**Hand-over after the customer visit: cordless pool robot**

The customer sells equipment to owners of private pools. They want a cordless, tracked robot that cleans the floor, the walls and the waterline in one run, because their buyers are tired of power cables across the terrace. Volume is 12,000 a year. It is a middle-priced product: cost matters, but a leaking robot that comes back costs them more.

What it must do:
- Run 2.5 hours on a charge at a mean draw of up to 85 W, and clean 300 m² in that time.
- Work down to 3 m, IP68, in chlorinated or salt water, and stand in the sun between runs.
- Move at least 200 L of water a minute through the filter, and hold back dirt of 0.2 mm and larger.
- Hold at least 3.5 L of dirt, about 1 kg of wet leaves.

Limits:
- 550 mm long, 450 mm wide and 300 mm high, not counting the tether and its fittings.
- No more than 14 kg out of the water.
- Owners lift it out full of water by a handle, or haul it out by its tether. Allow 250 N for each.

What it must fit:
- Their buoy, on a floating tether of 6.5 mm with a four-pole plug and an M40x1.5 coupling thread.
- Their charger, 25.2 V and 2.5 A, on the same connection. The robot's system is rated at 21.6 V.

Handling:
- The owner empties the filter and changes worn brush surfaces without tools.
- A 12 mm test finger must not reach the pump from above.
- No drive may start in air.

Processes and suppliers are open. Buoy, charger and retrieval pole are not part of this job.

---

Sizes are in mm. x runs from the handle end to the rear, z up from the pool floor.

**1. What the run and the water demand**

A run takes 85 W × 2.5 h = 213 Wh. Cleaning 300 m² in that time means 0.033 m² a second. Brushes 271 wide at 0.18 m/s sweep 0.049, which leaves a third for overlap and turns. Three metres of water press with 0.3 bar. Handle and tether each see 250 N.

The hardest demand is the wall. The robot must weigh almost nothing under water, or no reasonable jet will hold it there.

**2. Filter in front, dry parts behind**

A filter above the electronics could use the full length. But dirt would have to climb past the dry box, which ends at z 149, and a basket 144 high would then reach 293 before it has a lid or pump outlet. A flatter one has less side wall for mesh. One behind the other, the turret ends at 263. The basket stands over a 30 × 180 intake in the floor, with the box behind it. Inside its walls and dome it holds about 4 L.

All motors, the battery and the main board share one sealed box. Separate pots for four motors would add four static seals and four sealed cable entries; in the shared box the motors add only an O-ring at the pump. The battery lies lowest, and the pump motor hangs above it.

**3. Tracks whose pull stays off the motor shafts**

The axles stand 350 apart and the tracks 352 between centres. Each track is an endless TPU loop, moulded 28 short on 1,046. That 2.7 % gives about 45 N in each run, an estimate to be tested, and saves a tensioner if enough of it is left once the TPU has relaxed, which a long-term test must show.

A wheel straight on the motor shaft is the simple choice. The 90 N from both runs would then act 76 from the gearbox face: 6.9 N m on an 8 mm shaft, or 137 MPa reversing every turn, right beside the seals. Instead, the acetal wheel turns on a stub of the side frame and in a lip of the side cover. The cover is a strut from axle to axle and takes about half the pull.

An 18-tooth pinion drives 72 teeth inside the wheel. It floats on a hexagon on the shaft and runs in its own bush, so the shaft carries only torque.

- Needed at the wheel: bearing friction 45 N × 0.25 × (31.5 + 12.7 mm) = 0.5 N m, plus 0.3 N m for all the grip the tracks can find. With the idler's bearings, seals and belt flexing, about 1.5 N m.
- Given: 0.048 N m × 27 × 4 × 0.72 = 3.7 N m, rated at 3, peak 5.9.
- Teeth at peak: 5.9 N m / 54 mm = 109 N. The teeth overlap by 6.3 mm; at module 1.5, with form factor 0.3, that is 38 MPa in PBT-GF30.

The motor is larger than the tracks need. The surplus covers jams, and one type serves all three geared drives.

**4. Two ways to turn a brush**

A motor for the front brush would add 0.46 kg inside the box and raise the weight in water from 2.8 to 7.3 N, unless another half litre of foam found room. So each track's idler turns half of the front brush. It must be in halves because the tracks run at different speeds in a turn. A 12 mm rod keeps them in line.

The front brush mostly rolls: its tips move at 0.20 m/s and the tracks at 0.18. The rear brush does the scrubbing, with its own motor through 18, 32 and 30 teeth, at 60 rpm or 0.29 m/s. Even four fin rows folding at once, at about 2 N each, take only 8 N × 46 mm = 0.37 N m; the drive is rated at 1.2.

Fin tips end at tread level, so the tracks carry the robot.

**5. One jet that filters and presses**

High flow at low pressure suits a propeller. A radial wheel would throw the water sideways and need a volute to turn it up again. Three blades of 34 mm pitch at 2,700 rpm, less a quarter for slip, push 270 L/min through 39 cm². About 230 should remain with the filter in place.

That jet presses with 1,000 × 0.00383² / 0.0039 = 3.8 N. Shaft power is 0.18 N m × 283 rad/s = 51 W, from a 60 W motor. Its rated torque is 0.19 N m, only some 5 % more than this estimate, so the torque has to be measured. The nose of its aluminium flange stands in the inflow: 16 W × 0.7 K/W = 11 K above the water.

**6. Trim**

The pieces add up to an estimated 10.3 kg and displace 10.0 L, which leaves 2.8 N. Two foam blocks lie high on the box and two foam cores in the front brush. Two steel bars on the near side balance the brush motor. Tubes flood and domes have vents, because 0.1 L of trapped air is worth 1 N.

**7. Keeping the box dry**

At 3 m the lid is pressed on with 0.166 × 0.216 m × 30 kPa = 1.1 kN, which helps the gasket. Ribs and float pockets stiffen it. Each shaft passes two lip seals. No fastening screw passes the wall to the water. A valve lets gas out at 0.15 bar, which loads each of 16 screws with 34 N.

**8. Where hands and tether pull**

Four screws beside the handle tie shell to hull: about 65 N each if all 250 N pulled upward, as the bar lies a little ahead of them. Four screws round the turret take 62 N each from the tether. From there the load runs through the shell to the two screws at x 92, which take 125 N each. A sprung button holds the lid shut; it opens 105° and the basket lifts out. The brush mats are buttoned on, so they change in place.

**9. Battery and leads**

The charger fixes six cells in series, 21.6 V. With four of 2.6 Ah side by side the pack would hold 225 Wh, and about 5 % of fade would use up the margin over the run's 213 Wh. Cells of 3.2 Ah give 21.6 V × 12.8 Ah = 276 Wh. They cost more and add about 50 g, so the foam blocks on the box are 44 high instead of 40, which lifts 47 g more. Leads from the shell end in two M12 plugs on the box, so the shell comes off without opening it. They have loops for 120 of lift, and the motor and battery leads for 90. A water probe blocks the drives in air. The power button cuts all drives without firmware.

**Making, at 12,000 a year**
- ASA, injection moulded: hull, shell, deck, lid, side frames and side covers, for sun and chlorine.
- PP-GF30, moulded: box, its lid, impeller, cradle.
- Acetal, PBT-GF30 and HDPE, moulded: wheels, gears, plugs and bushes that run wet.
- TPU and TPE, moulded: tracks, skirts, brush mats.
- Silicone, moulded: vent rings, intake lip.
- PVC tube, foam and stainless bar: sawn. Flaps: die-cut.
- Drive dogs: sintered. Pump flange: turned and hard anodised.
- Bought: motors, seals, battery, connectors, valve, probe, mesh, screws.

**Assembly**
1. Press in the seals; fit gearmotors, cradle and battery.
2. Build the pump and board onto the box lid, plug in, close and leak-test.
3. Fit impeller, shroud, dogs and floats.
4. Put intake lip, skirts, drain, ballast, box and basket in the hull.
5. Build up the shell, connect both M12 plugs and screw it down.
6. Fit near frame, rollers, far frame, gears and wheels.
7. Clip on the side covers, stretch on the tracks, add hub caps and mats.
8. Connect the tether.

**Check against the brief**
- 2.5 h: met, 276 Wh / 85 W = 3.25 h with a new pack, and 2.5 h until 23 % has faded.
- Mean draw: 21.6 V × 3.9 A = 84 W, an estimate to be tested.
- 300 m²: sweep rate suffices; navigation to be tested.
- 3 m, IP68: to be tested. The lip seals are the wearing part; a humidity sensor stops the drives if they leak. Chlorinated water, salt water and sun: to be tested. Chlorine attacks acetal, so wheels, idlers, brush plugs, the relay gear and the lid button's holder may need another plastic.
- 200 L/min: 230 expected, to be tested.
- Dirt volume: met, about 4 L against 3.5. The 1 kg load is to be tested.
- Dirt of 0.2 mm: met by layout, with a mesh of 180 micron. Two 3 mm air vents in the basket's cover and a gap of about half a millimetre round the intake would let a little past it. So each vent leads on through the lid into the pool, past a soft ring, as mesh would hold the air back. Water enters the intake at 0.00383 / 0.0054 = 0.71 m/s, which alone puts the basket 1,000 × 0.71² / 2 = 250 Pa below the pool: the pump draws water in at the vents and no dirt out. Round the intake a soft lip closes the gap against the basket. Whether rings and lip stay tight as they foul and wear is to be tested.
- Size: met, 484 × 404 × 263 within 550 × 450 × 300.
- Mass: met, an estimated 10.3 kg against 14, with 12 kg specified.
- 250 N at handle and tether: to be tested. Some rib roots are square and raise stress; those in the load's path have to be rounded before release.
- Buoy and charger: met in size and voltage, with M40x1.5, four poles, a 6.5 tether and 6 × 4.2 V = 25.2 V; the poles take 5 A and the charger gives 2.5. The plug's pole order and the buoy's signals are still to be asked of the customer.
- Emptying and mats without tools: met by layout; the force to unbutton a mat is to be tested.
- Test finger: met, louvres are 7 wide, and through the open hatch it meets the pump's guard ribs, with gaps of under 10.
- No start in air: to be tested. The probe is wet before the basket's dome is empty, and a running pump keeps air in: its 250 Pa hold back 25 of air and a vent's hole 10 more, in all about 0.3 L or 3 N, which is more than the robot weighs in water. So after a launch the pump has to wait until the air is out; how long is to be tested.
- Walls: to be tested. Waterline: missed. Holding 2.8 N with 3.8 N of jet needs a friction coefficient of 0.74. At the full 12 kg the robot would weigh 20 N in water and not climb, so it must stay near 10.3 kg or gain foam. At the waterline each 0.1 L that rises out of the water adds 1 N, so it can barely emerge. With the first 0.1 L out it needs 3.8 N / 3.8 N = 1.0, which wet tiles can't be counted on to give. The pump must be laid out for a stronger jet, which holds the robot with its front brush half out of the water; the power that this takes on the walls has to be saved on the floor, where the filter still needs its 200 L/min. Whether that brush, which mostly rolls, scrubs the waterline clean is to be tested. The model below still lacks this jet, and can't be released without it.
- Cost: not costed, so it stays open. Parts and tools have to be priced for 12,000 a year, and the customer has to be asked for a target.

One trade-off for service: a side cover comes off only with its hub cap and track removed and a pick in its four clips.

design.py (build123d, millimetres) builds the pieces and their assembly, and ends with product, the parts list, where each made piece names the folder of its shop programs. Its other words: bodies: what moves as one, the first standing still; joins: how the copies of a body hold; joints: a tree, each at 0 in the pose drawn; after: joints that move first; holds_by: the pair that keeps a setting, or hand, or load; stops: copies that meet at the end of a range; couples: gears, screws, belts and cables; rolls: how it runs on the floor; springs: their two ends; cables: drawn only; order: each copy with the way it comes from, and how far; show: about six seconds of the product at work; comes_out: pulls right out; along: threaded on before the wire is fixed; limbs: a latch, tab or flap that bends as part of its piece; yearly: how many are made in a year; spec: the ratings, loads, sizes and flows of such a product; drives: what moves each axis; tools: tool points with their payload. Part 1 of 4:

FILE: design.py
"""Cordless tracked pool cleaner. The handle is at -x, the drive wheels and the turret at +x.

Hull, shell and what stands in them are drawn where they sit. Pieces on the cross axles are drawn
along z, with z as the distance from the robot's middle plane, so one list of stations serves all.
"""

import functools
import math

from build123d import *


DRAFT = math.tan(math.radians(1))
FINE_DRAFT = math.tan(math.radians(0.6))  # bores, seats and ribs
SHUT_DRAFT = math.tan(math.radians(3.5))  # where steel shuts on steel
WALL = 3  # hull and shell
THIN = 2.5  # covers, frames and wheels
WALL_R, THIN_R = WALL / 2, 1.2  # inside corners between such walls
SIDES = NEAR, FAR = -1, 1
PILOT = {2.9: 2.2, 3.5: 2.7, 4.2: 3.2}  # holes for thread-forming screws
BOSS = {2.9: 6, 3.5: 7.4, 4.2: 8.6}

# Axles, as (x, z)
REAR, FRONT, BRUSH = (152, 73), (-197, 46), (195, 46)
SPAN = math.dist(REAR, FRONT)
LEAN = math.degrees(math.atan2(REAR[1] - FRONT[1], REAR[0] - FRONT[0]))

# Stations from the middle plane outward
SLEEVE_IN, SLEEVE_OUT = 0.5, 135.5
FRAME_IN, FRAME_OUT = 140.5, 155
TRACK_IN, TRACK_OUT = 156, 196
COVER_BACK, COVER_IN, COVER_OUT, CAP_OUT = 193.3, 197, 200.5, 202
BOSS_END, BUSH_END = 148, 146
GEAR_IN, GEAR_FACE = 146.5, 8
WHEEL_IN, WHEEL_OUT, WEB_IN, WEB_OUT, HUB_WEB, HUB_END = 157.2, 191.5, 169, 172, 186.1, 188.6
STUB_END, STUB_D = 189, 20
WHEEL_COLLAR_D, WHEEL_COLLAR_PLAY, WHEEL_COLLAR_END, COVER_LIP = 63, 0.4, 197.8, 197.3  # the drive wheel's collar runs in the side cover, which takes half the track's pull from axle to axle
IDLER_END, IDLER_PIVOT = 196, 190  # the idler's hub runs on the side cover close to its plate, so that the pull doesn't bow it

# Track
TREAD, BELT, TREADS = 3, 3.5, 76
COG = 4  # height of the inner teeth
STRETCH = 14  # the loop is moulded so much shorter between its axles, 2.7 %: in TPU of 75 Shore A that is 45 N a run, taut up to the drive's peak
REAR_R, FRONT_R = REAR[1] - TREAD - BELT, FRONT[1] - TREAD - BELT
WHEEL_LUGS, IDLER_LUGS, FLANGE = 31, 19, 2
CAP_R, CAP_DISC_R, CAP_RIBS = 62, 22.5, 3
CAP_GAP, TRACK_GAP = 1, 0.8  # the side cover stands so far from the hub cap and from the track
HOOK_R, HOOK_W = 21, 6  # hub cap's snaps, under its three slots
CLIPS = [(-104, 39.5), (-245, 24)]  # side cover: along the axle line and to each side of it
POSTS = [(-135, 0), (-278, 0)]  # these locate the side cover, which bears the outer ends of both wheels
CLIP_CATCH, CLIP_W = 186.3, 12
FRAME_SCREWS = [(-125, 30), (-125, 76), (70, 28), (70, 110), (140, 119)]
LOBE_R = 28

# Wet gears: module 1.5, 20 degrees
MODULE, BACKLASH = 1.5, 0.25
PINION_TEETH, RING_TEETH, RELAY_TEETH, BRUSH_TEETH = 18, 72, 32, 30
PINION_ANGLE = 148  # where the pinion stands in the ring gear
BRUSH_MOTOR = (113.5, 47)
PIVOT_D, PIVOT_FLANGE, PIVOT_SEAT = 8, 16, 144.7  # the relay gear's steel pin
DOG, DOG_L, DOG_PLAY, END_FLOAT = 12, 7, 0.5, 0.8  # each pinion floats on a hexagon on its motor's shaft, and runs in a bush of the frame
DRIVE_BOSS, DRIVE_TEETH_IN = 156.8, 159.3

# Brushes
BRUSH_R, FINS, SLITS = 46, 20, 6
FIN_ROOT, FIN_TIP = 1.5, 0.7  # the tips sweep at the treads' level; a row folds under 2 N, so the tracks carry the robot
MAT_SEAM, STUD_D, STUD_HEAD, STUD_HOLE, STUD_OFFSET = 1.2, 4, 5.6, 4.2, 4.4
STUDS = [(s * STUD_OFFSET, 23 + 23 * k) for s in SIDES for k in range(5)]  # across the seam, and their stations
TUBE_D, TUBE_WALL, KEY_W, KEY_L, PLUG_L, PLUG_HUB, PLUG_RIB = 56, 2, 6, 8, 16, 19, 10
CORE_D, CORE_BORE = 44, 17
ROD_D, ROD_END, JOURNAL_D, BUSH_D, HEX = 12, 140.5, 18, 22, 10

# Body: half outlines in plan, from the nose to the rear corner
FLOOR_Z, WAIST_Z, WAIST_SLOPE, BAND_Z, SEAM_Z = 14, 135, 0.025, 146, 156
CHEEK_Z, CHEEK_SLOPE, RIM_Z, RIM_SLOPE = 184, 0.063, 209.5, 0.115
FLOOR_PLAN = [(-167, 0), (-166, 44), (-164, 83), (-159, 113), (-138, 133), (-90, 136), (0, 136), (90, 136), (147, 133), (190, 118)]
WAIST_PLAN = [(-188, 0), (-187, 45), (-185, 85), (-179, 116), (-153, 136), (-95, 139), (0, 139), (90, 139), (148, 135), (192, 120)]
BAND_PLAN = [(-217, 0), (-216, 48), (-214, 92), (-204, 124), (-169, 143), (-100, 149), (0, 150), (90, 149), (149, 142), (192, 121)]
SEAM_PLAN = [(-230, 0), (-229, 50), (-227, 96), (-215, 130), (-177, 151), (-100, 158), (0, 160), (90, 159), (150, 149), (198, 122)]
CHEEK_PLAN = [(-228, 0), (-227, 49), (-225, 94), (-214, 125), (-177, 143), (-100, 151), (0, 153), (90, 152), (150, 142), (198, 118)]
RIM_PLAN = [(-224, 0), (-223, 46), (-221, 89), (-212, 117), (-175, 128), (-100, 134), (0, 138), (90, 136), (148, 127), (198, 110)]
BOW_AXIS = Axis((-794.5, 0, 0), (0, 0, 1))  # the rear face is bowed about this line
BOW_X, BOW_TOP, BOW_MID, BOW_END = 205.5, (197, 181), (176.5, 204.5), (147, 226.5)
PANEL_ANGLE, GROOVE_ANGLE, GROOVES = 6.5, 5, 13
WINDOW_ANGLE, WINDOWS, WINDOW_PITCH, WINDOW_W, WINDOW_Z = 4.5, 5, 15, 11.5, (164, 175.5)
SWITCH_Z = 166.5
LENS_BACK, LENS_Z, LENS_HALF, LENS_SCREW_X = 185, (160.5, 179), 40, 179.5
LAMP_BOARD, LAMP_X, LAMP_LEAD, PCB = (75, 14.2), 188, -7.5, 1.6
SEAM_SCREWS = [(x, s * y) for x, y in ((-200, 62), (-194, 100)) for s in SIDES]  # driven from above, in the trough behind the handle bar
TOWER_SCREWS, TOWER_Z = [(92, s * 131) for s in SIDES], 196  # reached from below, up a channel behind each side frame
ROOF_RIBS, ROOF_RIB_Z = (74, 106), 195.5  # carry the turret's load to the sides
SHELL_VENTS, SHELL_VENT_D = [(x, s * 47) for x in (68, 125) for s in SIDES], 6  # let the air out under the deck
CORNER_VENT, CORNER_VENT_Y = (147, 156), 119  # a slit in each upper corner of the rear slope
TURRET_HOLE = 22  # passes the plug of the turret's lead
HANDLE = (-210, -187, 45)  # slot behind the bar: x from, x to, half width
ARCH_R, FLUTES, FLUTE_PITCH = 49, 35, 7
WELL_Z, WELL_SLOPE, RIM_W, WELL_BACK = 201.5, 0.18, 10, -19.5  # the recess in which the lid lies
HATCH = (-170, -29, 119.5)  # the basket's way out
INTAKE, THROAT_Z = (-100, -70, 90), 40
SKIRT_X, SKIRT_HALF, SKIRT_Z, FINGER = (-116, -54), 104, 5, 0.9  # thin fingers, which leaves and twigs push aside
RUBBER, CLAMPED, STRIP, STRIP_SCREWS, STRIP_COLLAR = 2, 1.6, 2, (-70, 0, 70), 5.6  # skirts and intake flap under their strips
BALLAST, BALLAST_AT, BALLAST_Z, BALLAST_HOLE = (16, 80, 20), (-25, -90), 31, 25  # two bars on the near side, against the brush motor
DRAIN_Z, DRAIN_HALF, DRAIN_DEPTH = (101, 144), 110, 8
DRAIN_SCREWS, DRAIN_SCREW_Z, DRAIN_FLAP = (-80, 0, 80), 136, 1.5
DRAIN_PORTS, DRAIN_PORT_Z = [(k - 2.5) * 32 for k in range(6)], 117

# Lid: y, x of its nose, heights from nose to hinge
LID_ROWS = [(0, -185, (165, 181, 193, 204, 215, 221.5, 223, 223)), (60, -184, (165, 180, 191.5, 202, 212, 218, 220, 220.5)),
            (100, -180, (165, 179, 189, 197, 205, 211, 214, 216)), (132, -172, (165, 178, 185, 190, 195, 200, 204, 208))]
LID_BACK = -20.5
LID_WALL_Z, LID_AIR_SLOT = 203, 5  # the lid's back wall shuts the suction chamber, but for a slot that lets the air out
HINGE, HINGE_Y, LUG_W, ARM_W, PIN_D, PIN_L, LID_OPEN = (-11, 223.5), 60, 4.6, 4.5, 3, 14, 105
BUTTON_Z, BUTTON_W, BUTTON_H = 193, 90, 19
BUTTON_BACK, BUTTON_TRAVEL, SPRING_SEAT, CATCH_Z = -156, 6, -166, 175.3
BUTTON_RAILS = (-33, -19, 19, 33)
HOLDER_SCREWS, HOLDER_Z = [(-143, s * 30) for s in SIDES], 196.5

# Deck and turret
DECK, PLATEAU, PLATEAU_Z, PLATEAU_SLOPE = (-19, 131, 123), (-8, 77, 98), 234, 0.08
LOUVRES, LOUVRE_PITCH, LOUVRE_W = 14, 14, 7
TURRET_X, TURRET_D, TURRET_Z = 90, 54, 263
DECK_SCREWS = [(x, s * y) for x, y in ((4, 108), (114, 105), (TURRET_X - 10, 27), (TURRET_X + 10, 27)) for s in SIDES]  # at its corners and round the turret
DECK_GATE = (10, 1.4)  # width and height of the gate, on an upright pad of the front rim
DECK_SEATS = [(8.3, 4) if abs(y) < TURRET_D else (9.2, 4.5) for _, y in DECK_SCREWS]  # seat and screw hole: those round the turret locate the deck, those at the corners stand clear
DECK_PILOT_Z = 236.5  # the holes beside the turret run on to here, and core out their bosses
NUT_D, NUT_H, NUT_FLUTES = 47, 45.5, 16
COUPLING_D, COUPLING_PITCH, COUPLING_L, SOCKET_D, SOCKET_FLATS = 40, 1.5, 14, 25, 23  # M40x1.5 coupling, M25x1.5 panel thread with two flats
CAP_AT, CAP_YAW, CAP_PITCH = (55, -16, 332), -19, 16
STRAP_D, STRAP_FOOT = 3.4, (46, 14)
SWIVEL_D, SWIVEL_H = 8, 4.6  # the strap's head in the middle of the cap
CAP_SEAT, CAP_SEAL, TURRET_VENT = 5, 5, 21.2
TETHER_D, COLLAR_AT = 6.5, (99, 0, 441)

# Sealed box and pump
BOX_WALL, BOX_Z, FLANGE_Z, BOX_TOP = 3.5, 20, 140, 145.3
BOX_FOOT, BOX_RIM, FLANGE_W = (-14, 139.3, 106.5), (-16, 150, 108), 13
BOX_SCREWS = [(x, s * y) for x, y in ((-24.5, 30), (-24.5, 90), (-5, 116.5), (37, 116.5), (79, 116.5), (146, 116.5), (158.5, 90), (158.5, 30)) for s in SIDES]
BOX_MOUNTS = [(x, s * 91) for x in (0, 76) for s in SIDES]
SPIGOTS, SPIGOT_D, SPIGOT_H = BOX_MOUNTS[2:], 8, 2.5  # the rear mounts locate the box; the near one lies in a slot
CORD = 3  # gasket, squeezed to 2.3
SEAT_Y, SEAT_DRAFT, SPACER, SPACER_D, ARM_TIP = 103, 0.0095, 3.2, 45, 8
GEARMOTOR_L, GEARBOX_L, MOTOR_D, PUMP_L = 84, 32, 36, 55
CRADLE_X, CRADLE_Z, CRADLE_TOE, CRADLE_GUSSET, SADDLE_Y = 85, 38, 67.5, 65.5, 30
CRADLE_SCREWS = [(CRADLE_X - 4.5, s * (CRADLE_GUSSET + t * 7.5)) for s in SIDES for t in SIDES]
MOTOR_PILOT, MOTOR_PCD, SHAFT_D, SHAFT_FLAT, SHAFT_L, FLAT_L = 18, 35, 8, 3, 33, 11
HEAD_SEAT_D, HEAD_SEAT = 6, 1.8  # the motors' screws are sunk, and none passes the wall
SEAL_D, SEAL_W = 22, 7  # lip seal 8 x 22 x 7
PUMP_X, PUMP_SHAFT_Z, DUCT_D, DUCT_Z, LEG_R, LEG_Z = 26, 189, 72, (176, 206), 44, 163
PLATE_D, PLATE, PLATE_SCREW_R, NOSE_D, NOSE_Z, COLLAR_Z = 71, 4.5, 32, 28, 165, 156.5  # the pump's flange, and the lid's collar round its nose
NOSE_RING, NOSE_RING_Z, NOSE_GROOVE = 25, 153.2, 2.7  # O-ring 25x2
BLADES, BLADE_SWEEP, BLADE_PITCH = 3, 96, 34
BATTERY, BATTERY_AT, PAD, PAD_SIDE, PAD_END = (72, 152, 58), (29, 0, 25.5), 3, 6, 16
CLAMP_X, CLAMP_Y, CLAMP_Z, CLAMP_W = [BATTERY_AT[0] + s * 20 for s in SIDES], 86, 38, 24
BOARD, BOARD_AT = (70, 176), (102, 0, 133)
BOARD_HOLES = [(x, y) for x in (-30, 30) for y in (-83, 0, 83)]
FITTINGS = SENSOR_AT, LAMP_INLET, TURRET_INLET, VALVE_AT = [(122, y) for y in (-60, -28, 28, 60)]  # M16x1.5, each on an O-ring 16x2
FITTING_D, RING_SEAT_D, RING_SEAT, LEAD_HOLE = 16, 21.4, 1.5, 14
FLOAT, FLOAT_AT = (115, 60, 44), (44, 80, 150.8)

# Filter basket: z, x from, x to, half width
BASKET_ROWS = [(22, -139, -36, 112), (55, -141, -35.4, 112.7), (100, -164, -34.6, 113.6), (166, -166, -33.5, 115)]
BASKET_WALL, BASKET_R, MESH = 2, 10, 0.3
FLAP_Z, FLAP_ROOT = 46, -57
COVER_CLIP_X, COVER_CLIP_W, COVER_CATCH, GRIP_X = -99, 24, 154, -94
DOME, DOME_Z = (-132, -42, 104), 194
DOME_VENTS, DOME_VENT_D, CHIMNEY_Z = [(-122, s * 50) for s in SIDES], 3, 208  # the 14 of air in a chimney press its hole open, which takes 10, so the dome empties while the pump stands still
VENT_SEAT, VENT_HOLE = 210.6, 6  # here the lid meets the soft ring on each chimney, and leads the vent on into the pool


def polar(centre, radius, angle):
    return centre[0] + radius * math.cos(math.radians(angle)), centre[1] + radius * math.sin(math.radians(angle))


def bearing(a, b):
    return math.degrees(math.atan2(b[1] - a[1], b[0] - a[0]))


def centres(a, b):
    return MODULE * (a + b) / 2


def relay_centre():
    """The relay gear lies below the line from the motor's pinion to the brush, in mesh with both."""
    a, b, c = centres(PINION_TEETH, RELAY_TEETH), centres(RELAY_TEETH, BRUSH_TEETH), math.dist(BRUSH_MOTOR, BRUSH)
    return polar(BRUSH_MOTOR, a, bearing(BRUSH_MOTOR, BRUSH) - math.degrees(math.acos((a * a + c * c - b * b) / (2 * a * c))))


def rim_z(x):
    return RIM_Z + RIM_SLOPE * x


def well_z(x):
    return WELL_Z + WELL_SLOPE * x


def plateau_z(x):
    return PLATEAU_Z + PLATEAU_SLOPE * x


def seat_y(z):
    return SEAT_Y + SEAT_DRAFT * (z - DRIVE_MOTOR[1])


def stern_x(z):
    return FLOOR_PLAN[-1][0] + (z - FLOOR_Z) * DRAFT


DRIVE_MOTOR = polar(REAR, centres(RING_TEETH, -PINION_TEETH), PINION_ANGLE)
RELAY = relay_centre()
MOTORS = [(NEAR, DRIVE_MOTOR), (FAR, DRIVE_MOTOR), (FAR, BRUSH_MOTOR)]
MOTOR_FACES = [seat_y(z) - SPACER - 0.3 for _, (_, z) in MOTORS]
PUMP_FACE, PLATE_TOP = BOX_TOP, BOX_TOP + PLATE
NOSE_SEALS = NOSE_Z - 2 * SEAL_W - 0.5
PLATE_SCREWS = [polar((0, 0), PLATE_SCREW_R, 45 + 90 * k) for k in range(4)]
MOTOR_HOLES = [polar((0, 0), MOTOR_PCD / 2, 45 + 90 * k) for k in range(4)]
LEGS = [polar((0, 0), LEG_R, 45 + 90 * k) for k in range(4)]
LID_TOP = BOX_TOP + BOX_WALL
WEB_MID = (WEB_IN + WEB_OUT) / 2
HEX_END, PIVOT_END, BUSH_L = GEAR_IN + GEAR_FACE - 0.5, GEAR_IN + GEAR_FACE + 0.3, BUSH_END - FRAME_IN
BASKET_Z, BASKET_TOP = BASKET_ROWS[0][0], BASKET_ROWS[-1][0]
HOLDER_X = BUTTON_BACK + BUTTON_TRAVEL
BALLAST_SCREWS = [(BALLAST_AT[0], BALLAST_AT[1] + s * BALLAST_HOLE) for s in SIDES]
SKIRT_BOSSES = [(x, y) for x in SKIRT_X for y in STRIP_SCREWS]
FLAP_SCREWS = [(FLAP_ROOT, y) for y in STRIP_SCREWS]
ARMS = [s * HINGE_Y + t * ((LUG_W + ARM_W) / 2 + 0.3) for s in SIDES for t in SIDES]
LEAD_HOLES = [(x, -y) for x, y in (SENSOR_AT, LAMP_INLET, TURRET_INLET)]  # the board hangs upside down
BOARD_BOSSES = [(BOARD_AT[0] + x, y) for x, y in BOARD_HOLES]
CLAMP_SCREWS = [(x, s * CLAMP_Y) for x in CLAMP_X for s in SIDES]
STERN_LEAN = math.degrees(math.atan2(BOW_X - BOW_TOP[0], BOW_TOP[1] - SEAM_Z))
STERN = Pos(stern_x(0), 0, 0) * Rot(0, 1, 0) * Plane.YZ.location  # on the hull's rear wall: x across, y up, z outward
TRACK_LINE = Pos(*REAR) * Rot(0, 0, LEAN)
CAP_PLACE = Pos(*CAP_AT) * Rot(0, 0, CAP_YAW) * Rot(0, -90 - CAP_PITCH, 0) * Pos(0, 0, -NUT_H)


def axial(side, centre=(0, 0), angle=0):
    """The place of a piece on a cross axle: its z points outward, its x stands at that angle above the horizontal."""
    return Pos(centre[0], 0, centre[1]) * Rot(-90 * side, 0, 0) * Rot(0, 0, -side * angle)


def bowed(side):
    """From the middle of the rear face to the middle of a group of windows."""
    return Pos(BOW_AXIS.position) * Rot(0, 0, side * WINDOW_ANGLE) * Pos(-BOW_AXIS.position)


# ---------------------------------------------------------------- features


def turned(*profile):
    """A profile of (radius, z), revolved about z."""
    with BuildPart() as body:
        with BuildSketch(Plane.XZ):
            Polygon(*profile, align=None)
        revolve(axis=Axis.Z)
    return body.part


def cone(d, start, end, draft=DRAFT):
    """A round of diameter d at start, narrowing toward end by its draft."""
    return turned((0, start), (d / 2, start), (d / 2 - abs(end - start) * draft, end), (0, end))


def boss(screw, tip, root):
    return cone(BOSS[screw], tip, root, -FINE_DRAFT)


def pilot(screw, mouth, end):
    """A blind hole for a thread-forming screw, with its lead-in."""
    way, r = math.copysign(1, end - mouth), PILOT[screw] / 2 + 0.05
    return turned((0, mouth - way), (r + 0.45, mouth - way), (r + 0.45, mouth), (r, mouth + way * 0.6), (r - abs(end - mouth) * FINE_DRAFT, end), (0, end))


def prism(plane, start, end, *corners):
    with BuildPart() as body:
        with BuildSketch(plane.offset(start)):
            Polygon(*corners, align=None)
        extrude(amount=end - start, dir=plane.z_dir)
    return body.part


def panel(x0, x1, y0, y1, r, z, slope=0.0):
    """A rectangle with corner radius r at height z, rising along x by slope."""
    with BuildSketch() as sketch:
        with Locations(((x0 + x1) / 2, (y0 + y1) / 2)):
            RectangleRounded(x1 - x0, y1 - y0, r) if r else Rectangle(x1 - x0, y1 - y0)
    return (Pos(0, 0, z) * Rot(0, -math.degrees(math.atan(slope)), 0) * sketch.sketch).wire()


def ruled(*sections):
    return Solid.make_loft(list(sections), ruled=True)


def block(x0, x1, y0, y1, start, end, r=0, draft=DRAFT):
    """A block of these sizes at start, narrowing toward end by its draft."""
    t = abs(end - start) * draft
    return ruled(panel(x0, x1, y0, y1, r, start), panel(x0 + t, x1 - t, y0 + t, y1 - t, r and r - t, end))


def rib(a, b, tip, root, thick=1.5):
    return Pos(*a) * Rot(0, 0, bearing(a, b)) * block(0, math.dist(a, b), -thick / 2, thick / 2, tip, root, draft=-FINE_DRAFT)


def hexagon(across, start, end, draft=FINE_DRAFT):
    ring = lambda flats, z: Wire.make_polygon([(*polar((0, 0), flats / math.sqrt(3), 60 * k), z) for k in range(6)])
    return ruled(ring(across, start), ring(across - 2 * draft * abs(end - start), end))


def lead_in(d, mouth, way, size=0.5):
    """The chamfer at the mouth of a bore that runs the given way along z."""
    return turned((0, mouth - way), (d / 2 + size, mouth - way), (d / 2 + size, mouth), (d / 2 - 1, mouth + way * (size + 1)), (0, mouth + way * (size + 1)))


def flatted_bore(mouth, end):
    """The seat on a motor's 8 mm shaft with its flat."""
    flat = block(SHAFT_FLAT + 0.02, 9, -9, 9, end + 0.1, mouth - 2, draft=1.2 * FINE_DRAFT)
    return cone(SHAFT_D + 0.05, end, mouth - 1, -1.2 * FINE_DRAFT) - flat + lead_in(SHAFT_D + 0.3, mouth, 1, 0.3)


def toothed(teeth, start, end, addendum=1.0, dedendum=1.25, play=BACKLASH / 2):
    """A spur gear with involute flanks; one tooth lies on +x."""
    pitch = MODULE * teeth / 2
    base, tip, root = pitch * math.cos(math.radians(20)), pitch + addendum * MODULE, pitch - dedendum * MODULE
    involute = lambda r: math.tan(a := math.acos(min(base / r, 1))) - a
    half = lambda r: math.degrees((math.pi * MODULE / 2 - play) / (2 * pitch) + involute(pitch) - involute(r))
    foot, edges = max(root, base), []
    for k in range(teeth):
        at = lambda r, way, k=k: (*polar((0, 0), r, 360 * k / teeth + way * half(r)), start)
        edges += [Edge.make_three_point_arc(*(at(r, way) for r in (foot, (foot + tip) / 2, tip))) for way in SIDES]
        edges += [Edge.make_line(at(root, way), at(foot, way)) for way in SIDES if foot > root]
        edges += [Edge.make_line(at(tip, -1), at(tip, 1)), Edge.make_line(at(root, 1), at(root, -1, k + 1))]
    return Solid.extrude(Face(Wire.combine(edges)[0]), (0, 0, end - start))


def loop(grow, z, span=SPAN):
    """The line of the track's inner face, grown outward, round both axles; the rear axle is the origin."""
    a = 90 + math.degrees(math.asin((REAR_R - FRONT_R) / span))
    rear = [(*polar((0, 0), REAR_R + grow, t), z) for t in (-a, 0, a)]
    front = [(*polar((-span, 0), FRONT_R + grow, t), z) for t in (a, 180, -a)]
    return Wire([Edge.make_three_point_arc(*rear), Edge.make_line(rear[2], front[0]), Edge.make_three_point_arc(*front), Edge.make_line(front[2], rear[0])])


def outline(half, z, slope=0.0, inset=0.0, back=210.0):
    """The curve round the body from one rear corner to the other, moved in by inset and ending at x = back."""
    points = [Vector(x, -y) for x, y in half[:0:-1]] + [Vector(x, y) for x, y in half]
    steps = [0, 5, 11, 20, 30, 37.5, 42, 45.5, 50, 55]
    steps += [110 - t for t in steps[-2::-1]]
    line = Edge.make_spline(points, parameters=steps).geom_adaptor()
    ways = [Vector(*line.DN(t, 1).Coord()).normalized() for t in steps]
    points = [p + Vector(w.Y, -w.X) * inset for p, w in zip(points, ways)]
    for k in (0, -1):
        points[k] += ways[k] * ((back - points[k].X) / ways[k].X)
    return Edge.make_spline([(p.X, p.Y, z + slope * p.X) for p in points], parameters=steps)


def section(half, z, slope=0.0, inset=0.0, back=210.0, bow=0.0):
    """That outline, closed across the rear by a bow."""
    side = outline(half, z, slope, inset, back)
    a, b = side @ 1, side @ 0
    return Wire([side, Edge.make_spline([a, (back + bow, 0, a.Z), b], parameters=[0, 1, 2])])


def seam(z, inset):
    radius = BOW_X - BOW_AXIS.position.X
    bow = SEAM_PLAN[-1][1] ** 2 / (2 * radius)
    return section(SEAM_PLAN, z, 0, inset, BOW_X - bow - inset * 0.7, bow - inset * 0.3)


def creases(body, keep):
    """The edges at which two faces meet at over 20 degrees, and whose box is one to keep."""
    normals = {}
    for face in body.faces():
        for edge in face.edges():
            normals.setdefault(edge, []).append(face.normal_at(edge @ 0.5))
    return [edge for edge, n in normals.items() if n[0].get_angle(n[-1]) > 20 and keep(edge.bounding_box())]


def rim_at(body, radius, z):
    """The circle of a turned body that has this radius and height."""
    return min(body.edges().filter_by(GeomType.CIRCLE), key=lambda e: math.hypot(e.radius - radius, e.arc_center.Z - z))


def along_bow(sketch, angle):
    """A sketch in the middle plane, swept that far to each side along the bow of the rear face."""
    return [Solid.revolve(face.rotate(BOW_AXIS, -angle), 2 * angle, BOW_AXIS) for face in sketch.faces()]


# ---------------------------------------------------------------- hull and shell


def arches(radius):
    """The room that the hull leaves for both brushes."""
    with BuildPart() as room:
        with BuildSketch(Plane.XZ):
            for (x, z), way in ((FRONT, 1), (BRUSH, -1)):
                on = lambda angle: polar((x, z), radius, 90 - way * angle)
                with BuildLine():
                    ThreePointArc(on(0), on(45), on(87))
                    Polyline(on(87), (on(87)[0] + way * on(87)[1] * 3 * DRAFT, 0), (x - way * 60, 0), (x - way * 60, z + radius), on(0))
                make_face()
        extrude(amount=200, both=True)
    return room.part


def hull_body(wall=0.0):
    lift = 0.6 * wall
    waist_back = stern_x(WAIST_Z + lift) / (1 - WAIST_SLOPE * DRAFT)
    sections = [section(FLOOR_PLAN, FLOOR_Z + wall, 0, wall, stern_x(FLOOR_Z + wall) - wall),
                section(WAIST_PLAN, WAIST_Z + lift, WAIST_SLOPE, wall, waist_back - wall),
                section(BAND_PLAN, BAND_Z + lift, 0, wall, stern_x(BAND_Z + lift) - wall)]
    top = [seam(SEAM_Z - 0.6, 3.5), seam(SEAM_Z + 4, 3.4)] if wall else [seam(SEAM_Z - 2, 0.2), seam(SEAM_Z, 0)]
    return ruled(*sections, *top) - arches(ARCH_R + wall)


def flutes():
    """Fine upright beads on the hull's front wall."""
    low, high = outline(FLOOR_PLAN, FLOOR_Z).geom_adaptor(), outline(WAIST_PLAN, WAIST_Z, WAIST_SLOPE).geom_adaptor()
    for k in range(FLUTES):
        t = 55 + (k - FLUTES // 2) * FLUTE_PITCH / 9.6
        a, b, way = Vector(low.Value(t)), Vector(high.Value(t)), Vector(*high.DN(t, 1).Coord()).normalized()
        yield Solid.make_cylinder(1.5, (b - a).length * 0.27 + 1.2, Plane(a + (b - a) * 0.73 + Vector(way.Y, -way.X) * 0.9, z_dir=b - a))


def handle_slot(grow, start, end):
    return block(HANDLE[0] - grow, HANDLE[1] + grow, -HANDLE[2] - grow, HANDLE[2] + grow, start, end, 10 + grow, -DRAFT)


def drain_ports():
    return [STERN * Pos(y, DRAIN_PORT_Z) * block(-13, 13, -9, 9, -WALL - 1, 80, 3, -DRAFT) for y in DRAIN_PORTS]


def drain_screw_holes():
    return [STERN * Pos(y, DRAIN_SCREW_Z) * cone(3.3, -WALL - 1, 80, -DRAFT) for y in DRAIN_SCREWS]


def shank_holes(side):
    return [axial(s, centre) * cone(JOURNAL_D + 1, 130, 220, -DRAFT) for s, centre in MOTORS if s == side]


def channels(grow, start, end):
    """The driver's way up the hull's side to each tower."""
    return [Pos(x, y) * Rot(0, 0, math.copysign(90, y)) * block(-4.3 - grow, 9 + grow, -4.3 - grow, 4.3 + grow, start, end, 4.2 + grow, -DRAFT) for x, y in TOWER_SCREWS]


def make_hull():
    x0, x1, half = INTAKE
    waist = lambda box: DRAIN_Z[0] < box.min.Z and box.max.Z < BAND_Z and box.size.X > 100
    with BuildPart() as room:
        add(hull_body(WALL))
        fillet(creases(room.part, waist), WALL_R + WALL)
        add(block(x0 - THIN, x1 + THIN, -half - THIN, half + THIN, THROAT_Z, FLOOR_Z, 4 + THIN, -DRAFT), mode=Mode.SUBTRACT)  # intake throat
        add(channels(THIN, SEAM_Z, FLOOR_Z), mode=Mode.SUBTRACT)
        fillet(creases(room.part, lambda box: box.size.Z > 100 and box.size.X < 10), WALL_R)  # up both channels
        fillet(creases(room.part, lambda box: box.max.Z < DRAIN_Z[0] and abs(box.max.Z - THROAT_Z) > 1), WALL_R)  # round the floor and both arches
        fillet(creases(room.part, lambda box: SEAM_Z - 1 < box.min.Z and box.max.Z < SEAM_Z - 0.1 and box.size.X > 100), WALL_R)  # under the lip
        with BuildPart(mode=Mode.SUBTRACT):
            add(handle_slot(THIN, SEAM_Z, 110))
            with Locations(*SEAM_SCREWS):
                add(boss(3.5, SEAM_Z, 130))
            with Locations(*BOX_MOUNTS):
                add(cone(14.5, BOX_Z, FLOOR_Z, -5 * DRAFT))
            with Locations(*SKIRT_BOSSES):
                add(boss(2.9, BASKET_Z, FLOOR_Z))
            with Locations(*BALLAST_SCREWS):
                add(boss(4.2, BALLAST_Z, FLOOR_Z))
            add([rib((x, -137), (x, 137), BOX_Z - 0.5, FLOOR_Z) for x in (18, 58, 98, 128)])
    with BuildPart() as hull:
        add(hull_body())
        fillet(creases(hull.part, waist), WALL_R)
        add(ruled(seam(SEAM_Z - 1, 1.9), seam(SEAM_Z + 2, 2.1)))  # lip that locates the shell
        add(list(flutes()))
        with Locations(*(axial(side, centre) for side in SIDES for centre in FRAME_SCREWS)):
            add(boss(4.2, BOSS_END, 130))
        add(room.part, mode=Mode.SUBTRACT)
        with Locations(*SPIGOTS):
            add(cone(SPIGOT_D, BOX_Z, BOX_Z + SPIGOT_H))
        add(block(x0, x1, -half, half, THROAT_Z + 1, FLOOR_Z - 1, 4, -DRAFT), mode=Mode.SUBTRACT)
        add(handle_slot(0, SEAM_Z + 1, 100), mode=Mode.SUBTRACT)
        with Locations(*(axial(side, centre) for side in SIDES for centre in FRAME_SCREWS)):
            add(pilot(4.2, BOSS_END, BOSS_END - 11.2), mode=Mode.SUBTRACT)
        with Locations(*SEAM_SCREWS):
            add(pilot(3.5, SEAM_Z, SEAM_Z - 15), mode=Mode.SUBTRACT)
        with Locations(*TOWER_SCREWS):
            add(cone(12, TOWER_Z, SEAM_Z - 1, -FINE_DRAFT))
            add(cone(7.2, TOWER_Z - THIN, SEAM_Z - 4, -FINE_DRAFT) + cone(4, TOWER_Z + 1, TOWER_Z - 4, 0), mode=Mode.SUBTRACT)
        add(channels(0, SEAM_Z - THIN, FLOOR_Z - 1), mode=Mode.SUBTRACT)
        with Locations(*BOX_MOUNTS):
            add(cone(9, BOX_Z - THIN, FLOOR_Z - 1, -5 * DRAFT) + cone(4.6, BOX_Z + SPIGOT_H + 1, FLOOR_Z, 0), mode=Mode.SUBTRACT)
        with Locations(*SKIRT_BOSSES):
            add(pilot(2.9, FLOOR_Z, BASKET_Z + 1), mode=Mode.SUBTRACT)
        with Locations(*BALLAST_SCREWS):
            add(pilot(4.2, BALLAST_Z, FLOOR_Z + WALL), mode=Mode.SUBTRACT)
        add([*shank_holes(NEAR), *shank_holes(FAR), *drain_ports(), *drain_screw_holes()], mode=Mode.SUBTRACT)
    return hull.part


def stern_profile(band=0.0, slope=0.0):
    """What lies behind the rear face, in the middle plane; the upright band and the slope above it are moved in by these amounts."""
    (x1, z1), (x2, z2), (x3, z3) = BOW_TOP, BOW_MID, BOW_END
    lean = (BOW_X - x1) / (z1 - SEAM_Z)
    crease, top = (x1 - band + 0.7 * slope * lean, z1 - 0.7 * slope), (x3 - 0.5 * slope, z3 - 0.85 * slope)
    with BuildSketch() as sketch:
        with BuildLine():
            ThreePointArc(crease, (x2 - 0.67 * slope, z2 - 0.74 * slope), top)
            Polyline(top, (top[0] - 30, top[1] + 18), (260, 250), (260, SEAM_Z - 6), (BOW_X + 6 * lean - band, SEAM_Z - 6), crease)
        make_face()
    return Plane.XZ * sketch.sketch


def shell_body(wall=0.0):
    sides = Solid.make_loft([section(SEAM_PLAN, SEAM_Z - 0.1 * wall, 0, wall), section(CHEEK_PLAN, CHEEK_Z - 0.4 * wall, CHEEK_SLOPE, wall * 0.95),
                             section(RIM_PLAN, RIM_Z - wall, RIM_SLOPE, wall * 0.6)])
    return sides - along_bow(stern_profile(wall, wall * 1.25), 12)


def well(inset, drop=0.0, way=1):
    """The recess for the lid, or with a larger inset the lid's own plan."""
    return ruled(section(RIM_PLAN, WELL_Z - drop, WELL_SLOPE, inset), section(RIM_PLAN, WELL_Z + 50, WELL_SLOPE, inset - way * 1.3))


def ahead_of(x):
    return prism(Plane.XZ, -200, 200, (-260, 140), (x - 70 * DRAFT, 140), (x + 50 * DRAFT, 260), (-260, 260))


def rear_panel():
    """The sunken field on the rear slope, and its fine grooves."""
    floor = (stern_profile(1.2, 1.2) & Plane.XZ * Pos(182, 207.5) * Face.make_rect(60, 50))
    arc = floor.edges().filter_by(GeomType.CIRCLE)[0]
    spots = [arc @ (0.5 + 0.58 * (k / (GROOVES - 1) - 0.5)) for k in range(GROOVES)]
    grooves = [Face(Wire.make_polygon([p + (-0.35, 0, -0.35), p + (1, 0, -0.35), p + (-0.45, 0, 1)])) for p in spots]
    return along_bow(floor, PANEL_ANGLE), along_bow(Sketch(grooves), GROOVE_ANGLE)


def windows(gap=0.3, draft=-(WINDOW_ANGLE + 1) * DRAFT):
    """One group of windows, before it is turned to its side; they flare enough to be moulded from straight behind."""
    w, (z0, z1) = WINDOW_W / 2 - gap, WINDOW_Z
    return [Plane.YZ * Pos((k - (WINDOWS - 1) / 2) * WINDOW_PITCH, 0) * block(-w, w, z0 + gap, z1 - gap, 193, 207, 1.2, draft) for k in range(WINDOWS)]


def window_field():
    """The shallow recess round one group of windows."""
    half = (WINDOWS - 1) * WINDOW_PITCH / 2 + WINDOW_W / 2 + 1.2
    return Plane.YZ * block(-half, half, WINDOW_Z[0] - 1, WINDOW_Z[1] + 0.8, 193, 207, 2.2, -(WINDOW_ANGLE + 1) * DRAFT) & along_bow(stern_profile(0.5, 0), 6)[0]


def corner_vents():
    return [block(*CORNER_VENT, s * CORNER_VENT_Y - 1.3, s * CORNER_VENT_Y + 1.3, 205, 230, 1.1, -FINE_DRAFT) for s in SIDES]


def switch_hole():
    return Plane.YZ * block(-4.2, 4.2, SWITCH_Z - 5.4, SWITCH_Z + 4.4, 195, 260, 4.1, -DRAFT)


def hinge_bore(side, d, reach=HINGE_Y + 8):
    return axial(side, HINGE) * cone(d, HINGE_Y - 8, reach, 0)


def catch_taper():
    """Catch and window widen toward the floor of the lid's recess."""
    return block(-190, HATCH[0] + 1, -13.6, 13.6, CATCH_Z + 8, 160, draft=-SHUT_DRAFT)


def catch_window():
    """The opening under the lid's catch, through which it is moulded."""
    return block(-179, HATCH[0] + 5, -20, 20, 160, CATCH_Z, draft=0) & catch_taper()


def heel():
    """The outline, about the hinge, of the heel that meets its block on the shell when the lid is open."""
    return [polar((0, 0), math.hypot(*p), bearing((0, 0), p) + LID_OPEN) for p in ((-1, -14), (4, -13), (4.8, 0), (-4.8, 0), (-1, -8.8))]


def knuckle(*feet):
    """An eye round the hinge pin, joined to outlines that are given about the pin."""
    with BuildPart() as eye:
        with BuildSketch(Plane.XZ):
            with Locations(HINGE):
                Circle(5)
                for foot in feet:
                    Polygon(*foot, align=None)
        extrude(amount=ARM_W, both=True)
    return eye.part


def arm_line():
    """Where the lid's arms are widest, as (x, z): level under the lid, then through the pin and the tip of the heel."""
    slope = heel()[0][1] / heel()[0][0]
    return [(x, HINGE[1] + slope * (max(x, LID_BACK) - HINGE[0])) for x in (-105, LID_BACK, 5)]


def arm_draft():
    half, t = ARM_W / 2, 20 * FINE_DRAFT
    return ruled(*(Wire.make_polygon([(x, s * (half - t * abs(k)), z + 20 * k * s) for s in SIDES for k in (-1, 0, 1)]) for x, z in arm_line()))


def make_shell():
    with BuildPart() as room:
        add(shell_body(WALL))
        add(well(RIM_W - THIN, WALL) & ahead_of(WELL_BACK + THIN), mode=Mode.SUBTRACT)
        fillet(creases(room.part, lambda box: box.min.Z > CHEEK_Z - 8 and box.max.Z > well_z(WELL_BACK) and box.size.X + box.size.Y > 20), WALL_R)  # under the roof
        with BuildPart(mode=Mode.SUBTRACT):
            add(handle_slot(THIN, SEAM_Z - 1, well_z(HANDLE[1]) - 1))
            with Locations(*SEAM_SCREWS):
                add(cone(12, SEAM_Z - 1, 180, -DRAFT))
            with Locations(*TOWER_SCREWS):
                add(boss(3.5, TOWER_Z, 225))
            with Locations((PUMP_X, 0)):
                add(cone(DUCT_D + 11, DUCT_Z[1] - 6, 230, -DRAFT))  # collar round the pump's shroud
            add([Pos(x, y) * cone(13, rim_z(x) - 3.9, 235, -DRAFT) for x, y in DECK_SCREWS])
            add([bowed(side) * Pos(LENS_SCREW_X, 0) * boss(2.9, LENS_Z[1], 215) for side in SIDES])
            add([rib((FLOAT_AT[0] - 35, s * FLOAT_AT[1]), (FLOAT_AT[0] + 35, s * FLOAT_AT[1]), FLOAT_AT[2] + FLOAT[2], 235) for s in SIDES])
            add([rib((x, -160), (x, 160), ROOF_RIB_Z, 235, 1.6) for x in ROOF_RIBS])
    with BuildPart() as shell:
        add(shell_body())
        fillet([e for e in shell.edges() if e.bounding_box().max.Z > SEAM_Z + 10 and e.length > 20 and e.bounding_box().size.Z > 0.1], 2.5)
        add(room.part, mode=Mode.SUBTRACT)
        add(ruled(seam(SEAM_Z - 1, 1.5), seam(SEAM_Z + 2.3, 1.85)) - [Pos(*p) * cone(14, SEAM_Z - 2, 180) for p in SEAM_SCREWS] - handle_slot(THIN, SEAM_Z - 1, 170), mode=Mode.SUBTRACT)
        add(well(RIM_W) & ahead_of(WELL_BACK), mode=Mode.SUBTRACT)
        add(rib((LID_BACK - 1.7, -123), (LID_BACK - 1.7, 123), LID_WALL_Z - 0.3, well_z(LID_BACK) - 1.5))  # sill under the lid's back wall
        add(handle_slot(0, SEAM_Z - 1, 175), mode=Mode.SUBTRACT)
        add(Plane.YZ * ruled(Wire.make_polygon([(-33, 172, -226.6), (33, 172, -226.6), (38, 186, -222.2), (-38, 186, -222.2)]),
                             Wire.make_polygon([(-40, 172, -240), (40, 172, -240), (45, 186, -240), (-45, 186, -240)])), mode=Mode.SUBTRACT)  # thumb facet on the bar
        for cut in rear_panel():
            add(cut, mode=Mode.SUBTRACT)
        add([bowed(side) * window_field() for side in SIDES], mode=Mode.SUBTRACT)
        add([bowed(side) * window for side in SIDES for window in windows()] + [switch_hole(), *corner_vents()], mode=Mode.SUBTRACT)
        add(block(HATCH[0], HATCH[1], -HATCH[2], HATCH[2], 160, 205, 14, 0), mode=Mode.SUBTRACT)
        add(catch_window(), mode=Mode.SUBTRACT)
        add(prism(Plane.XZ, -20, 20, (-181.5, 168), (-179, 168), (-179, CATCH_Z), (-174.4, CATCH_Z), (-174.4, CATCH_Z + 0.6), (-178.6, CATCH_Z + 6.9), (-179.8, CATCH_Z + 6.9), (-181.2, CATCH_Z)) & catch_taper())  # catch, with a ramp of 56 degrees
        with Locations(*((0, s * HINGE_Y) for s in SIDES)):  # hinge lugs, and the stops of the lid's heels
            add(knuckle([(-5, -17), (10, -16), (4.4, 0.4), (-4.4, 0.4)]) & block(-20, 5, -LUG_W / 2 - 0.1, LUG_W / 2 + 0.1, RIM_Z - 4, 230, draft=FINE_DRAFT))
            add(block(HINGE[0] - 4, HINGE[0] - 1, -7.2, 7.2, RIM_Z - 3, HINGE[1] - 9.5, draft=0))
        add([prism(Plane.XZ, y - 1.2, y + 1.2, (HINGE[0] - 8, RIM_Z - 3), (HINGE[0] - 3, RIM_Z - 3), (HINGE[0] - 3, HINGE[1] - 9.8), (HINGE[0] - 8, HINGE[1] - 14)) for y in ARMS])
        add([hinge_bore(side, PIN_D + 0.4) for side in SIDES], mode=Mode.SUBTRACT)
        with Locations(*SHELL_VENTS):
            add(cone(SHELL_VENT_D, 210, 230, 0), mode=Mode.SUBTRACT)
        with Locations((PUMP_X, 0)):
            add(cone(DUCT_D + 6.9, DUCT_Z[1] - 7, 230, FINE_DRAFT), mode=Mode.SUBTRACT)
        with Locations((TURRET_X, 0)):
            add(cone(TURRET_HOLE, 205, 230, 0), mode=Mode.SUBTRACT)
        add([Pos(x, y) * (cone(seat, rim_z(x) - 0.9, 235, -DRAFT) + cone(hole, 200, 235, 0)) for (x, y), (seat, hole) in zip(DECK_SCREWS, DECK_SEATS)], mode=Mode.SUBTRACT)
        with Locations(*SEAM_SCREWS):
            add(cone(7.4, SEAM_Z + THIN, 175, -DRAFT) + cone(4, SEAM_Z - 1, SEAM_Z + 4, 0), mode=Mode.SUBTRACT)
        add([Pos(x, y) * pilot(3.5, TOWER_Z, rim_z(x) - 2.5) for x, y in TOWER_SCREWS], mode=Mode.SUBTRACT)
        add([bowed(side) * Pos(LENS_SCREW_X, 0) * pilot(2.9, LENS_Z[1], LENS_Z[1] + 16) for side in SIDES], mode=Mode.SUBTRACT)
    return shell.part


def deck_body(wall=0.0):
    (x0, x1, half), (p0, p1, wide) = DECK, PLATEAU
    ring = lambda inset, z: panel(x0 + inset, x1 - inset, inset - half, half - inset, 17 - inset, RIM_Z + z, RIM_SLOPE)
    return ruled(ring(wall, -wall / 3), ring(1.2 + wall, 9.5 - wall * 0.4), ring(3.7 + wall * 0.7, 12.3 - wall * 0.9),
                 panel(p0 + wall * 0.5, p1 - wall * 0.2, wall * 0.2 - wide, wide - wall * 0.2, 9, PLATEAU_Z - wall, PLATEAU_SLOPE))


def hinge_notches():
    return [block(DECK[0] - 5, HINGE[0] + 8, s * HINGE_Y - 7.8, s * HINGE_Y + 7.8, 200, 240, draft=0) for s in SIDES]


def two_flats(play, start, end):
    """The section of the socket's panel thread."""
    half = (SOCKET_FLATS + play) / 2
    return cone(SOCKET_D + play, start, end, 0) & block(-half, half, -SOCKET_D, SOCKET_D, start, end, draft=0)


def rise(edge):
    """The heights of an edge's ends over the shell's rim."""
    return [v.Z - rim_z(v.X) for v in edge.vertices()]


def deck_skin():
    with BuildPart() as skin:
        add(deck_body())
        fillet([e for e in skin.edges() if min(rise(e)) > 20], 7)
        fillet([e for e in skin.edges() if 8 < min(rise(e)) <= max(rise(e)) < 11], 3)
    return skin.part


def make_deck():
    with BuildPart() as room:
        add(deck_body(THIN))
        fillet([e for e in room.edges() if min(rise(e)) > 15], 7 - THIN)
        fillet([e for e in room.edges() if 8 < min(rise(e)) <= max(rise(e)) < 9], THIN_R)
        with Locations((TURRET_X, 0)):
            add(cone(TURRET_D - 1.5, 205, 245, -DRAFT), mode=Mode.SUBTRACT)  # keeps the lead apart from the jet
        add([Pos(x, y) * boss(3.5, 200, 245) for x, y in DECK_SCREWS], mode=Mode.SUBTRACT)
    with BuildPart() as turret_room:
        add(cone(TURRET_D - 5.2, 210, TURRET_Z - WALL, FINE_DRAFT))
        fillet(turret_room.edges().sort_by(Axis.Z)[-1], WALL_R)
    with BuildPart() as deck:
        add(deck_skin())
        add(Pos(TURRET_X, 0) * (cone(TURRET_D + 13, 220, 250, 0) - cone(TURRET_D + 11.6, 220, 250, 0)) - Pos(0, 0, -0.4) * deck_body(), mode=Mode.SUBTRACT)  # seam round the turret
        with Locations((TURRET_X, 0)):
            add(turned((0, 226), (TURRET_D / 2 + 0.7, 226), (TURRET_D / 2 - 0.3, TURRET_Z), (0, TURRET_Z)))
        fillet(deck.edges().sort_by(Axis.Z)[-1], 2.5)
        add(room.part, mode=Mode.SUBTRACT)
        front, (width, height) = DECK[0], DECK_GATE
        pad = [(x, rim_z(x) + z) for x, z in ((front, 0), (front + 1, 0), (front + 1, height + 0.2), (front + 0.03, height + 0.2))]
        add(prism(Plane.XZ, -width / 2 - 1, width / 2 + 1, *pad))  # for the gate
        add([Pos(x, y) * cone(BOSS[3.5] - 0.2, rim_z(x) - 0.9, rim_z(x) + 2, -DRAFT) for x, y in DECK_SCREWS])
        add([Pos(x, y) * pilot(3.5, rim_z(x) - 0.9, DECK_PILOT_Z if abs(y) < TURRET_D else rim_z(x) + 13) for x, y in DECK_SCREWS], mode=Mode.SUBTRACT)
        with Locations((TURRET_X, 0)):
            add(turret_room.part, mode=Mode.SUBTRACT)
            add(two_flats(0.3, 250, TURRET_Z + 1), mode=Mode.SUBTRACT)  # keeps the socket from turning
        with Locations((TURRET_X, TURRET_VENT)):  # lets the air out, under the nut
            add(cone(2, TURRET_Z - WALL - 2, TURRET_Z + 1, 0), mode=Mode.SUBTRACT)
        for k in range(LOUVRES):
            y = (k - (LOUVRES - 1) / 2) * LOUVRE_PITCH
            end = STRAP_FOOT[0] - 7 if abs(y) < 25 else PLATEAU[1] - (14 if abs(y) > 85 else 5)
            add(block(-1, end, y - LOUVRE_W / 2, y + LOUVRE_W / 2, 227, 245, 3, 0), mode=Mode.SUBTRACT)
        add(hinge_notches(), mode=Mode.SUBTRACT)
        with Locations(STRAP_FOOT):
            add(cone(STRAP_D + 0.2, 230, 245, 0), mode=Mode.SUBTRACT)
    return deck.part


@functools.cache
def dome(wall=0.0):
    """The lid's crown, lofted across the robot through its rows."""
    steps, sections = [0, 15, 29, 48, 76, 120, 155, 195], []
    for y, nose, heights in [(-y, nose, heights) for y, nose, heights in LID_ROWS[:0:-1]] + LID_ROWS:
        points = [Vector(x, y, z) for x, z in zip((nose, nose + 2, nose + 9, nose + 24, nose + 50, -90, -55, -15), heights)]
        line = Edge.make_spline(points, parameters=steps).geom_adaptor()
        ways = [Vector(*line.DN(t, 1).Coord()).normalized() for t in steps]
        points = [p + Vector(w.Z, 0, -w.X) * wall for p, w in zip(points, ways)]
        foot = Vector(points[-1].X, y, points[0].Z)
        sections.append(Wire([Edge.make_spline(points, parameters=steps), Edge.make_line(points[-1], foot), Edge.make_line(foot, points[0])]))
    return Solid.make_loft(sections)


def oval(grow, start, end, draft=FINE_DRAFT):
    """The button's section along x, narrowing from start to end."""
    w, h = BUTTON_W / 2 + grow, BUTTON_H / 2 + grow
    return Plane.YZ * block(-w, w, BUTTON_Z - h, BUTTON_Z + h, start, end, h - 0.5, draft)


def button_hole():
    return oval(0.25, HOLDER_X - 0.5, -260, -FINE_DRAFT)


def lid_back(z):
    """The lid's back face leans forward toward its foot, by its draft."""
    return LID_BACK - (HINGE[1] - z) * SHUT_DRAFT

def make_lid():
    elbow = (LID_BACK - 1.5 - HINGE[0], -14.3)
    with BuildPart() as room:
        add(dome(THIN) & well(RIM_W + 0.7 + THIN, 1, -1))
        add([block(lid_back(LID_WALL_Z) - 1.6, 0, *sorted((s * LID_AIR_SLOT / 2, s * 150)), LID_WALL_Z, 235, draft=-FINE_DRAFT) for s in SIDES], mode=Mode.SUBTRACT)  # back wall
        fillet(creases(room.part, lambda box: box.max.Z > LID_WALL_Z + 1 and box.size.X + box.size.Y > 20), THIN_R)  # under the crown
        with BuildPart(mode=Mode.SUBTRACT):
            with Locations(*HOLDER_SCREWS):
                add(boss(2.9, HOLDER_Z, 225))
            with Locations(*DOME_VENTS):  # flat seats for the vent rings
                add(cone(12, VENT_SEAT, 225, -FINE_DRAFT))
            add([rib((-172, s * 47), (BUTTON_BACK - 2.2, s * 47), BUTTON_Z - 5, 225, 1.8) for s in SIDES])  # the button's stops
            for y in BUTTON_RAILS:  # guide it below and above over its whole travel
                add([rib((-188, y), (-173.8, y), BUTTON_Z - 14, BUTTON_Z - 7), rib((-166, y), (HOLDER_X - 1.2, y), BUTTON_Z + 8, 225)])
            add([rib((-125, s * 72), (-85, s * 72), DOME_Z + 0.3, 230) for s in SIDES])  # hold the basket down
            with Locations(*((0, y) for y in ARMS)):  # the arms run on as ribs
                add(knuckle([(-90, -8.6), (-35, -13), elbow, (elbow[0], -2), (-90, -2)]) & arm_draft())
    with BuildPart() as lid:
        add(dome() & well(RIM_W + 0.7, 0, -1))
        add(prism(Plane.XZ, -150, 150, (lid_back(150), 150), (0, 150), (0, 240), (lid_back(240), 240)), mode=Mode.SUBTRACT)
        add(room.part, mode=Mode.SUBTRACT)
        with Locations(*((0, y) for y in ARMS)):  # two arms to each lug
            add(knuckle([elbow, (-0.5, -4.8), (-2, 4.4), (-22, -4.6)], heel()) & arm_draft())
        add([hinge_bore(side, PIN_D - 0.06) for side in SIDES], mode=Mode.SUBTRACT)
        add(button_hole(), mode=Mode.SUBTRACT)
        with Locations(*HOLDER_SCREWS):
            add(pilot(2.9, HOLDER_Z, HOLDER_Z + 12), mode=Mode.SUBTRACT)
        with Locations(*DOME_VENTS):
            add(cone(VENT_HOLE, VENT_SEAT - 1, 225, FINE_DRAFT), mode=Mode.SUBTRACT)
    return lid.part


def make_lid_button():
    back = BUTTON_BACK
    with BuildPart() as room:
        add(oval(-2, back + 1, -200) & Pos(1.4, 0, -1.4) * dome())
        add([Plane.YZ * rib((-7, BUTTON_Z), (7, BUTTON_Z), SPRING_SEAT, -200), Plane.YZ * rib((0, BUTTON_Z - 9), (0, BUTTON_Z + 9), SPRING_SEAT, -200)], mode=Mode.SUBTRACT)
    with BuildPart() as button:
        add(oval(0, back, -200) & Pos(-0.3, 0, 0.3) * dome())
        add(prism(Plane.YZ, back - 2, back, (-49, BUTTON_Z - 4), (49, BUTTON_Z - 4), (49, BUTTON_Z + 4), (-49, BUTTON_Z + 4)))  # stop ears
        add(prism(Plane.XZ, -12, 12, (back, BUTTON_Z - 8), (back, CATCH_Z - 3.3), (-175, CATCH_Z - 3.1), (-177, CATCH_Z - 0.8), (-177, CATCH_Z - 0.3),
                  (back - 3, CATCH_Z - 0.1), (back - 3, BUTTON_Z - 8)) & Plane.YZ * block(-12, 12, 160, 200, back, -180))  # bolt: catches by 2.6, and its ramp of 50 degrees shuts it
        add(room.part, mode=Mode.SUBTRACT)
        add(Plane.YZ * Pos(0, BUTTON_Z) * cone(3.5, HOLDER_X + 4, -175, -0.8 * DRAFT))  # guide stem
    return button.part


def screw_slot(screw=2.9, length=9):
    """A slot for a screw that opens toward +x."""
    r = screw / 2 + 0.15
    with BuildPart() as slot:
        with BuildSketch():
            Circle(r)
            Polygon((0, -r), (length, -r - 0.3), (length, r + 0.3), (0, r), align=None)
        extrude(amount=4, both=True)
    return slot.part


def make_button_holder():
    with BuildPart() as holder:
        add(prism(Plane.YZ, HOLDER_X, HOLDER_X + THIN, (-36, 185), (36, 185), (36, HOLDER_Z), (22, HOLDER_Z), (18, 201), (-18, 201), (-22, HOLDER_Z), (-36, HOLDER_Z)))
        for x, y in HOLDER_SCREWS:
            add(Plane.YZ * block(y - 5.8, y + 5.8, HOLDER_Z - THIN - 0.03, HOLDER_Z, HOLDER_X + THIN, x + 5, draft=FINE_DRAFT))
            add(Pos(x, y, HOLDER_Z) * screw_slot(), mode=Mode.SUBTRACT)
        add(Plane.YZ * Pos(0, BUTTON_Z) * cone(4, HOLDER_X - 1, HOLDER_X + 4, 0), mode=Mode.SUBTRACT)
    return holder.part


SPRING_WIRE, SPRING_D, SPRING_FREE, SPRING_COILS = 0.6, 7, 21, 6  # 3.6 N at rest and 7.9 N pressed


def make_button_spring():
    with BuildPart() as spring:
        with BuildSketch():
            Circle(SPRING_D / 2)
            Circle(SPRING_D / 2 - SPRING_WIRE, mode=Mode.SUBTRACT)
        extrude(amount=HOLDER_X - SPRING_SEAT)
    return spring.part


def make_lamp_lens():
    (z0, z1), half = LENS_Z, LENS_HALF
    behind = lambda depth: along_bow(stern_profile(depth, WALL * 1.25 if depth >= WALL else 0), 6)
    with BuildPart() as lens:
        add(Plane.YZ * block(-half, half, z0, z1, LENS_BACK, 210, 2) - behind(WALL))
        add([pane - behind(0.8) for pane in windows(0.1, DRAFT)])
        with BuildPart(mode=Mode.SUBTRACT):
            add(Plane.YZ * block(3.2 - half, half - 3.2, z0 + 3, z1 - 3, LENS_BACK, 210, 1) - behind(WALL + 1.5))
            add(Plane.YZ * block(2 - half, half - 2, z0 + 1.8, z1 - 1.8, LENS_BACK - 1, LAMP_X + PCB, 1))  # seat of the lamp board
        add(Plane.YZ * block(-7, 7, z1 - 1.8, z1, LENS_BACK, LENS_SCREW_X - 4.5, draft=FINE_DRAFT))  # ear
        add(Pos(LENS_SCREW_X, 0, z1) * Rot(0, 0, 180) * screw_slot(), mode=Mode.SUBTRACT)
    return lens.part


def make_lamp_board():
    with BuildPart() as board:
        with BuildSketch():
            RectangleRounded(*LAMP_BOARD, 1)
        extrude(amount=PCB)
    return board.part


def make_potting():
    with BuildPart() as resin:
        add(Plane.YZ * block(2.05 - LENS_HALF, LENS_HALF - 2.05, LENS_Z[0] + 1.85, LENS_Z[1] - 1.85, LENS_BACK, LAMP_X, 1))
    return resin.part


def drain_notches():
    """The water's way out under the flap's free edge, which lies against the slots when it is open."""
    return [Pos(y, DRAIN_Z[0]) * block(-13, 13, -1, 3, -1, DRAIN_DEPTH - 3.2, draft=SHUT_DRAFT) for y in DRAIN_PORTS]


def make_drain_panel():
    (z0, z1), half = DRAIN_Z, DRAIN_HALF
    with BuildPart() as room:
        add(block(2 - half, half - 2, z0 + 2, z1 - 2, 0, DRAIN_DEPTH - 2, 5, 2 * DRAFT))
        add(rib((-half, DRAIN_SCREW_Z - 5), (half, DRAIN_SCREW_Z - 5), DRAIN_FLAP - 0.3, DRAIN_DEPTH - 1), mode=Mode.SUBTRACT)  # clamps the flap
        fillet(room.edges().group_by(Axis.Z)[-1], 1)
    with BuildPart() as grille:
        add(block(-half, half, z0, z1, 0, DRAIN_DEPTH, 7, 2 * DRAFT))
        fillet(grille.edges().group_by(Axis.Z)[-1], 2)
        add(room.part, mode=Mode.SUBTRACT)
        add(drain_notches(), mode=Mode.SUBTRACT)
        with Locations(*((y, DRAIN_SCREW_Z) for y in DRAIN_SCREWS)):
            add(boss(2.9, 0, DRAIN_DEPTH - 1))
            add(pilot(2.9, 0, DRAIN_DEPTH - 0.9), mode=Mode.SUBTRACT)
        with Locations((0, DRAIN_PORT_Z)), GridLocations(8, 1, 25, 1):
            add(block(-2, 2, -11, 11, 4, DRAIN_DEPTH + 1, 1.5, 0), mode=Mode.SUBTRACT)
    return grille.part


def make_drain_flap():
    with BuildPart() as flap:
        with BuildSketch():
            with Locations((0, 123)):
                RectangleRounded(200, 37, 3)
            with Locations(*((y, DRAIN_SCREW_Z + 3) for y in DRAIN_SCREWS)):
                SlotCenterToCenter(6, BOSS[2.9] + 0.2, rotation=90, mode=Mode.SUBTRACT)
        extrude(amount=DRAIN_FLAP)
    return flap.part
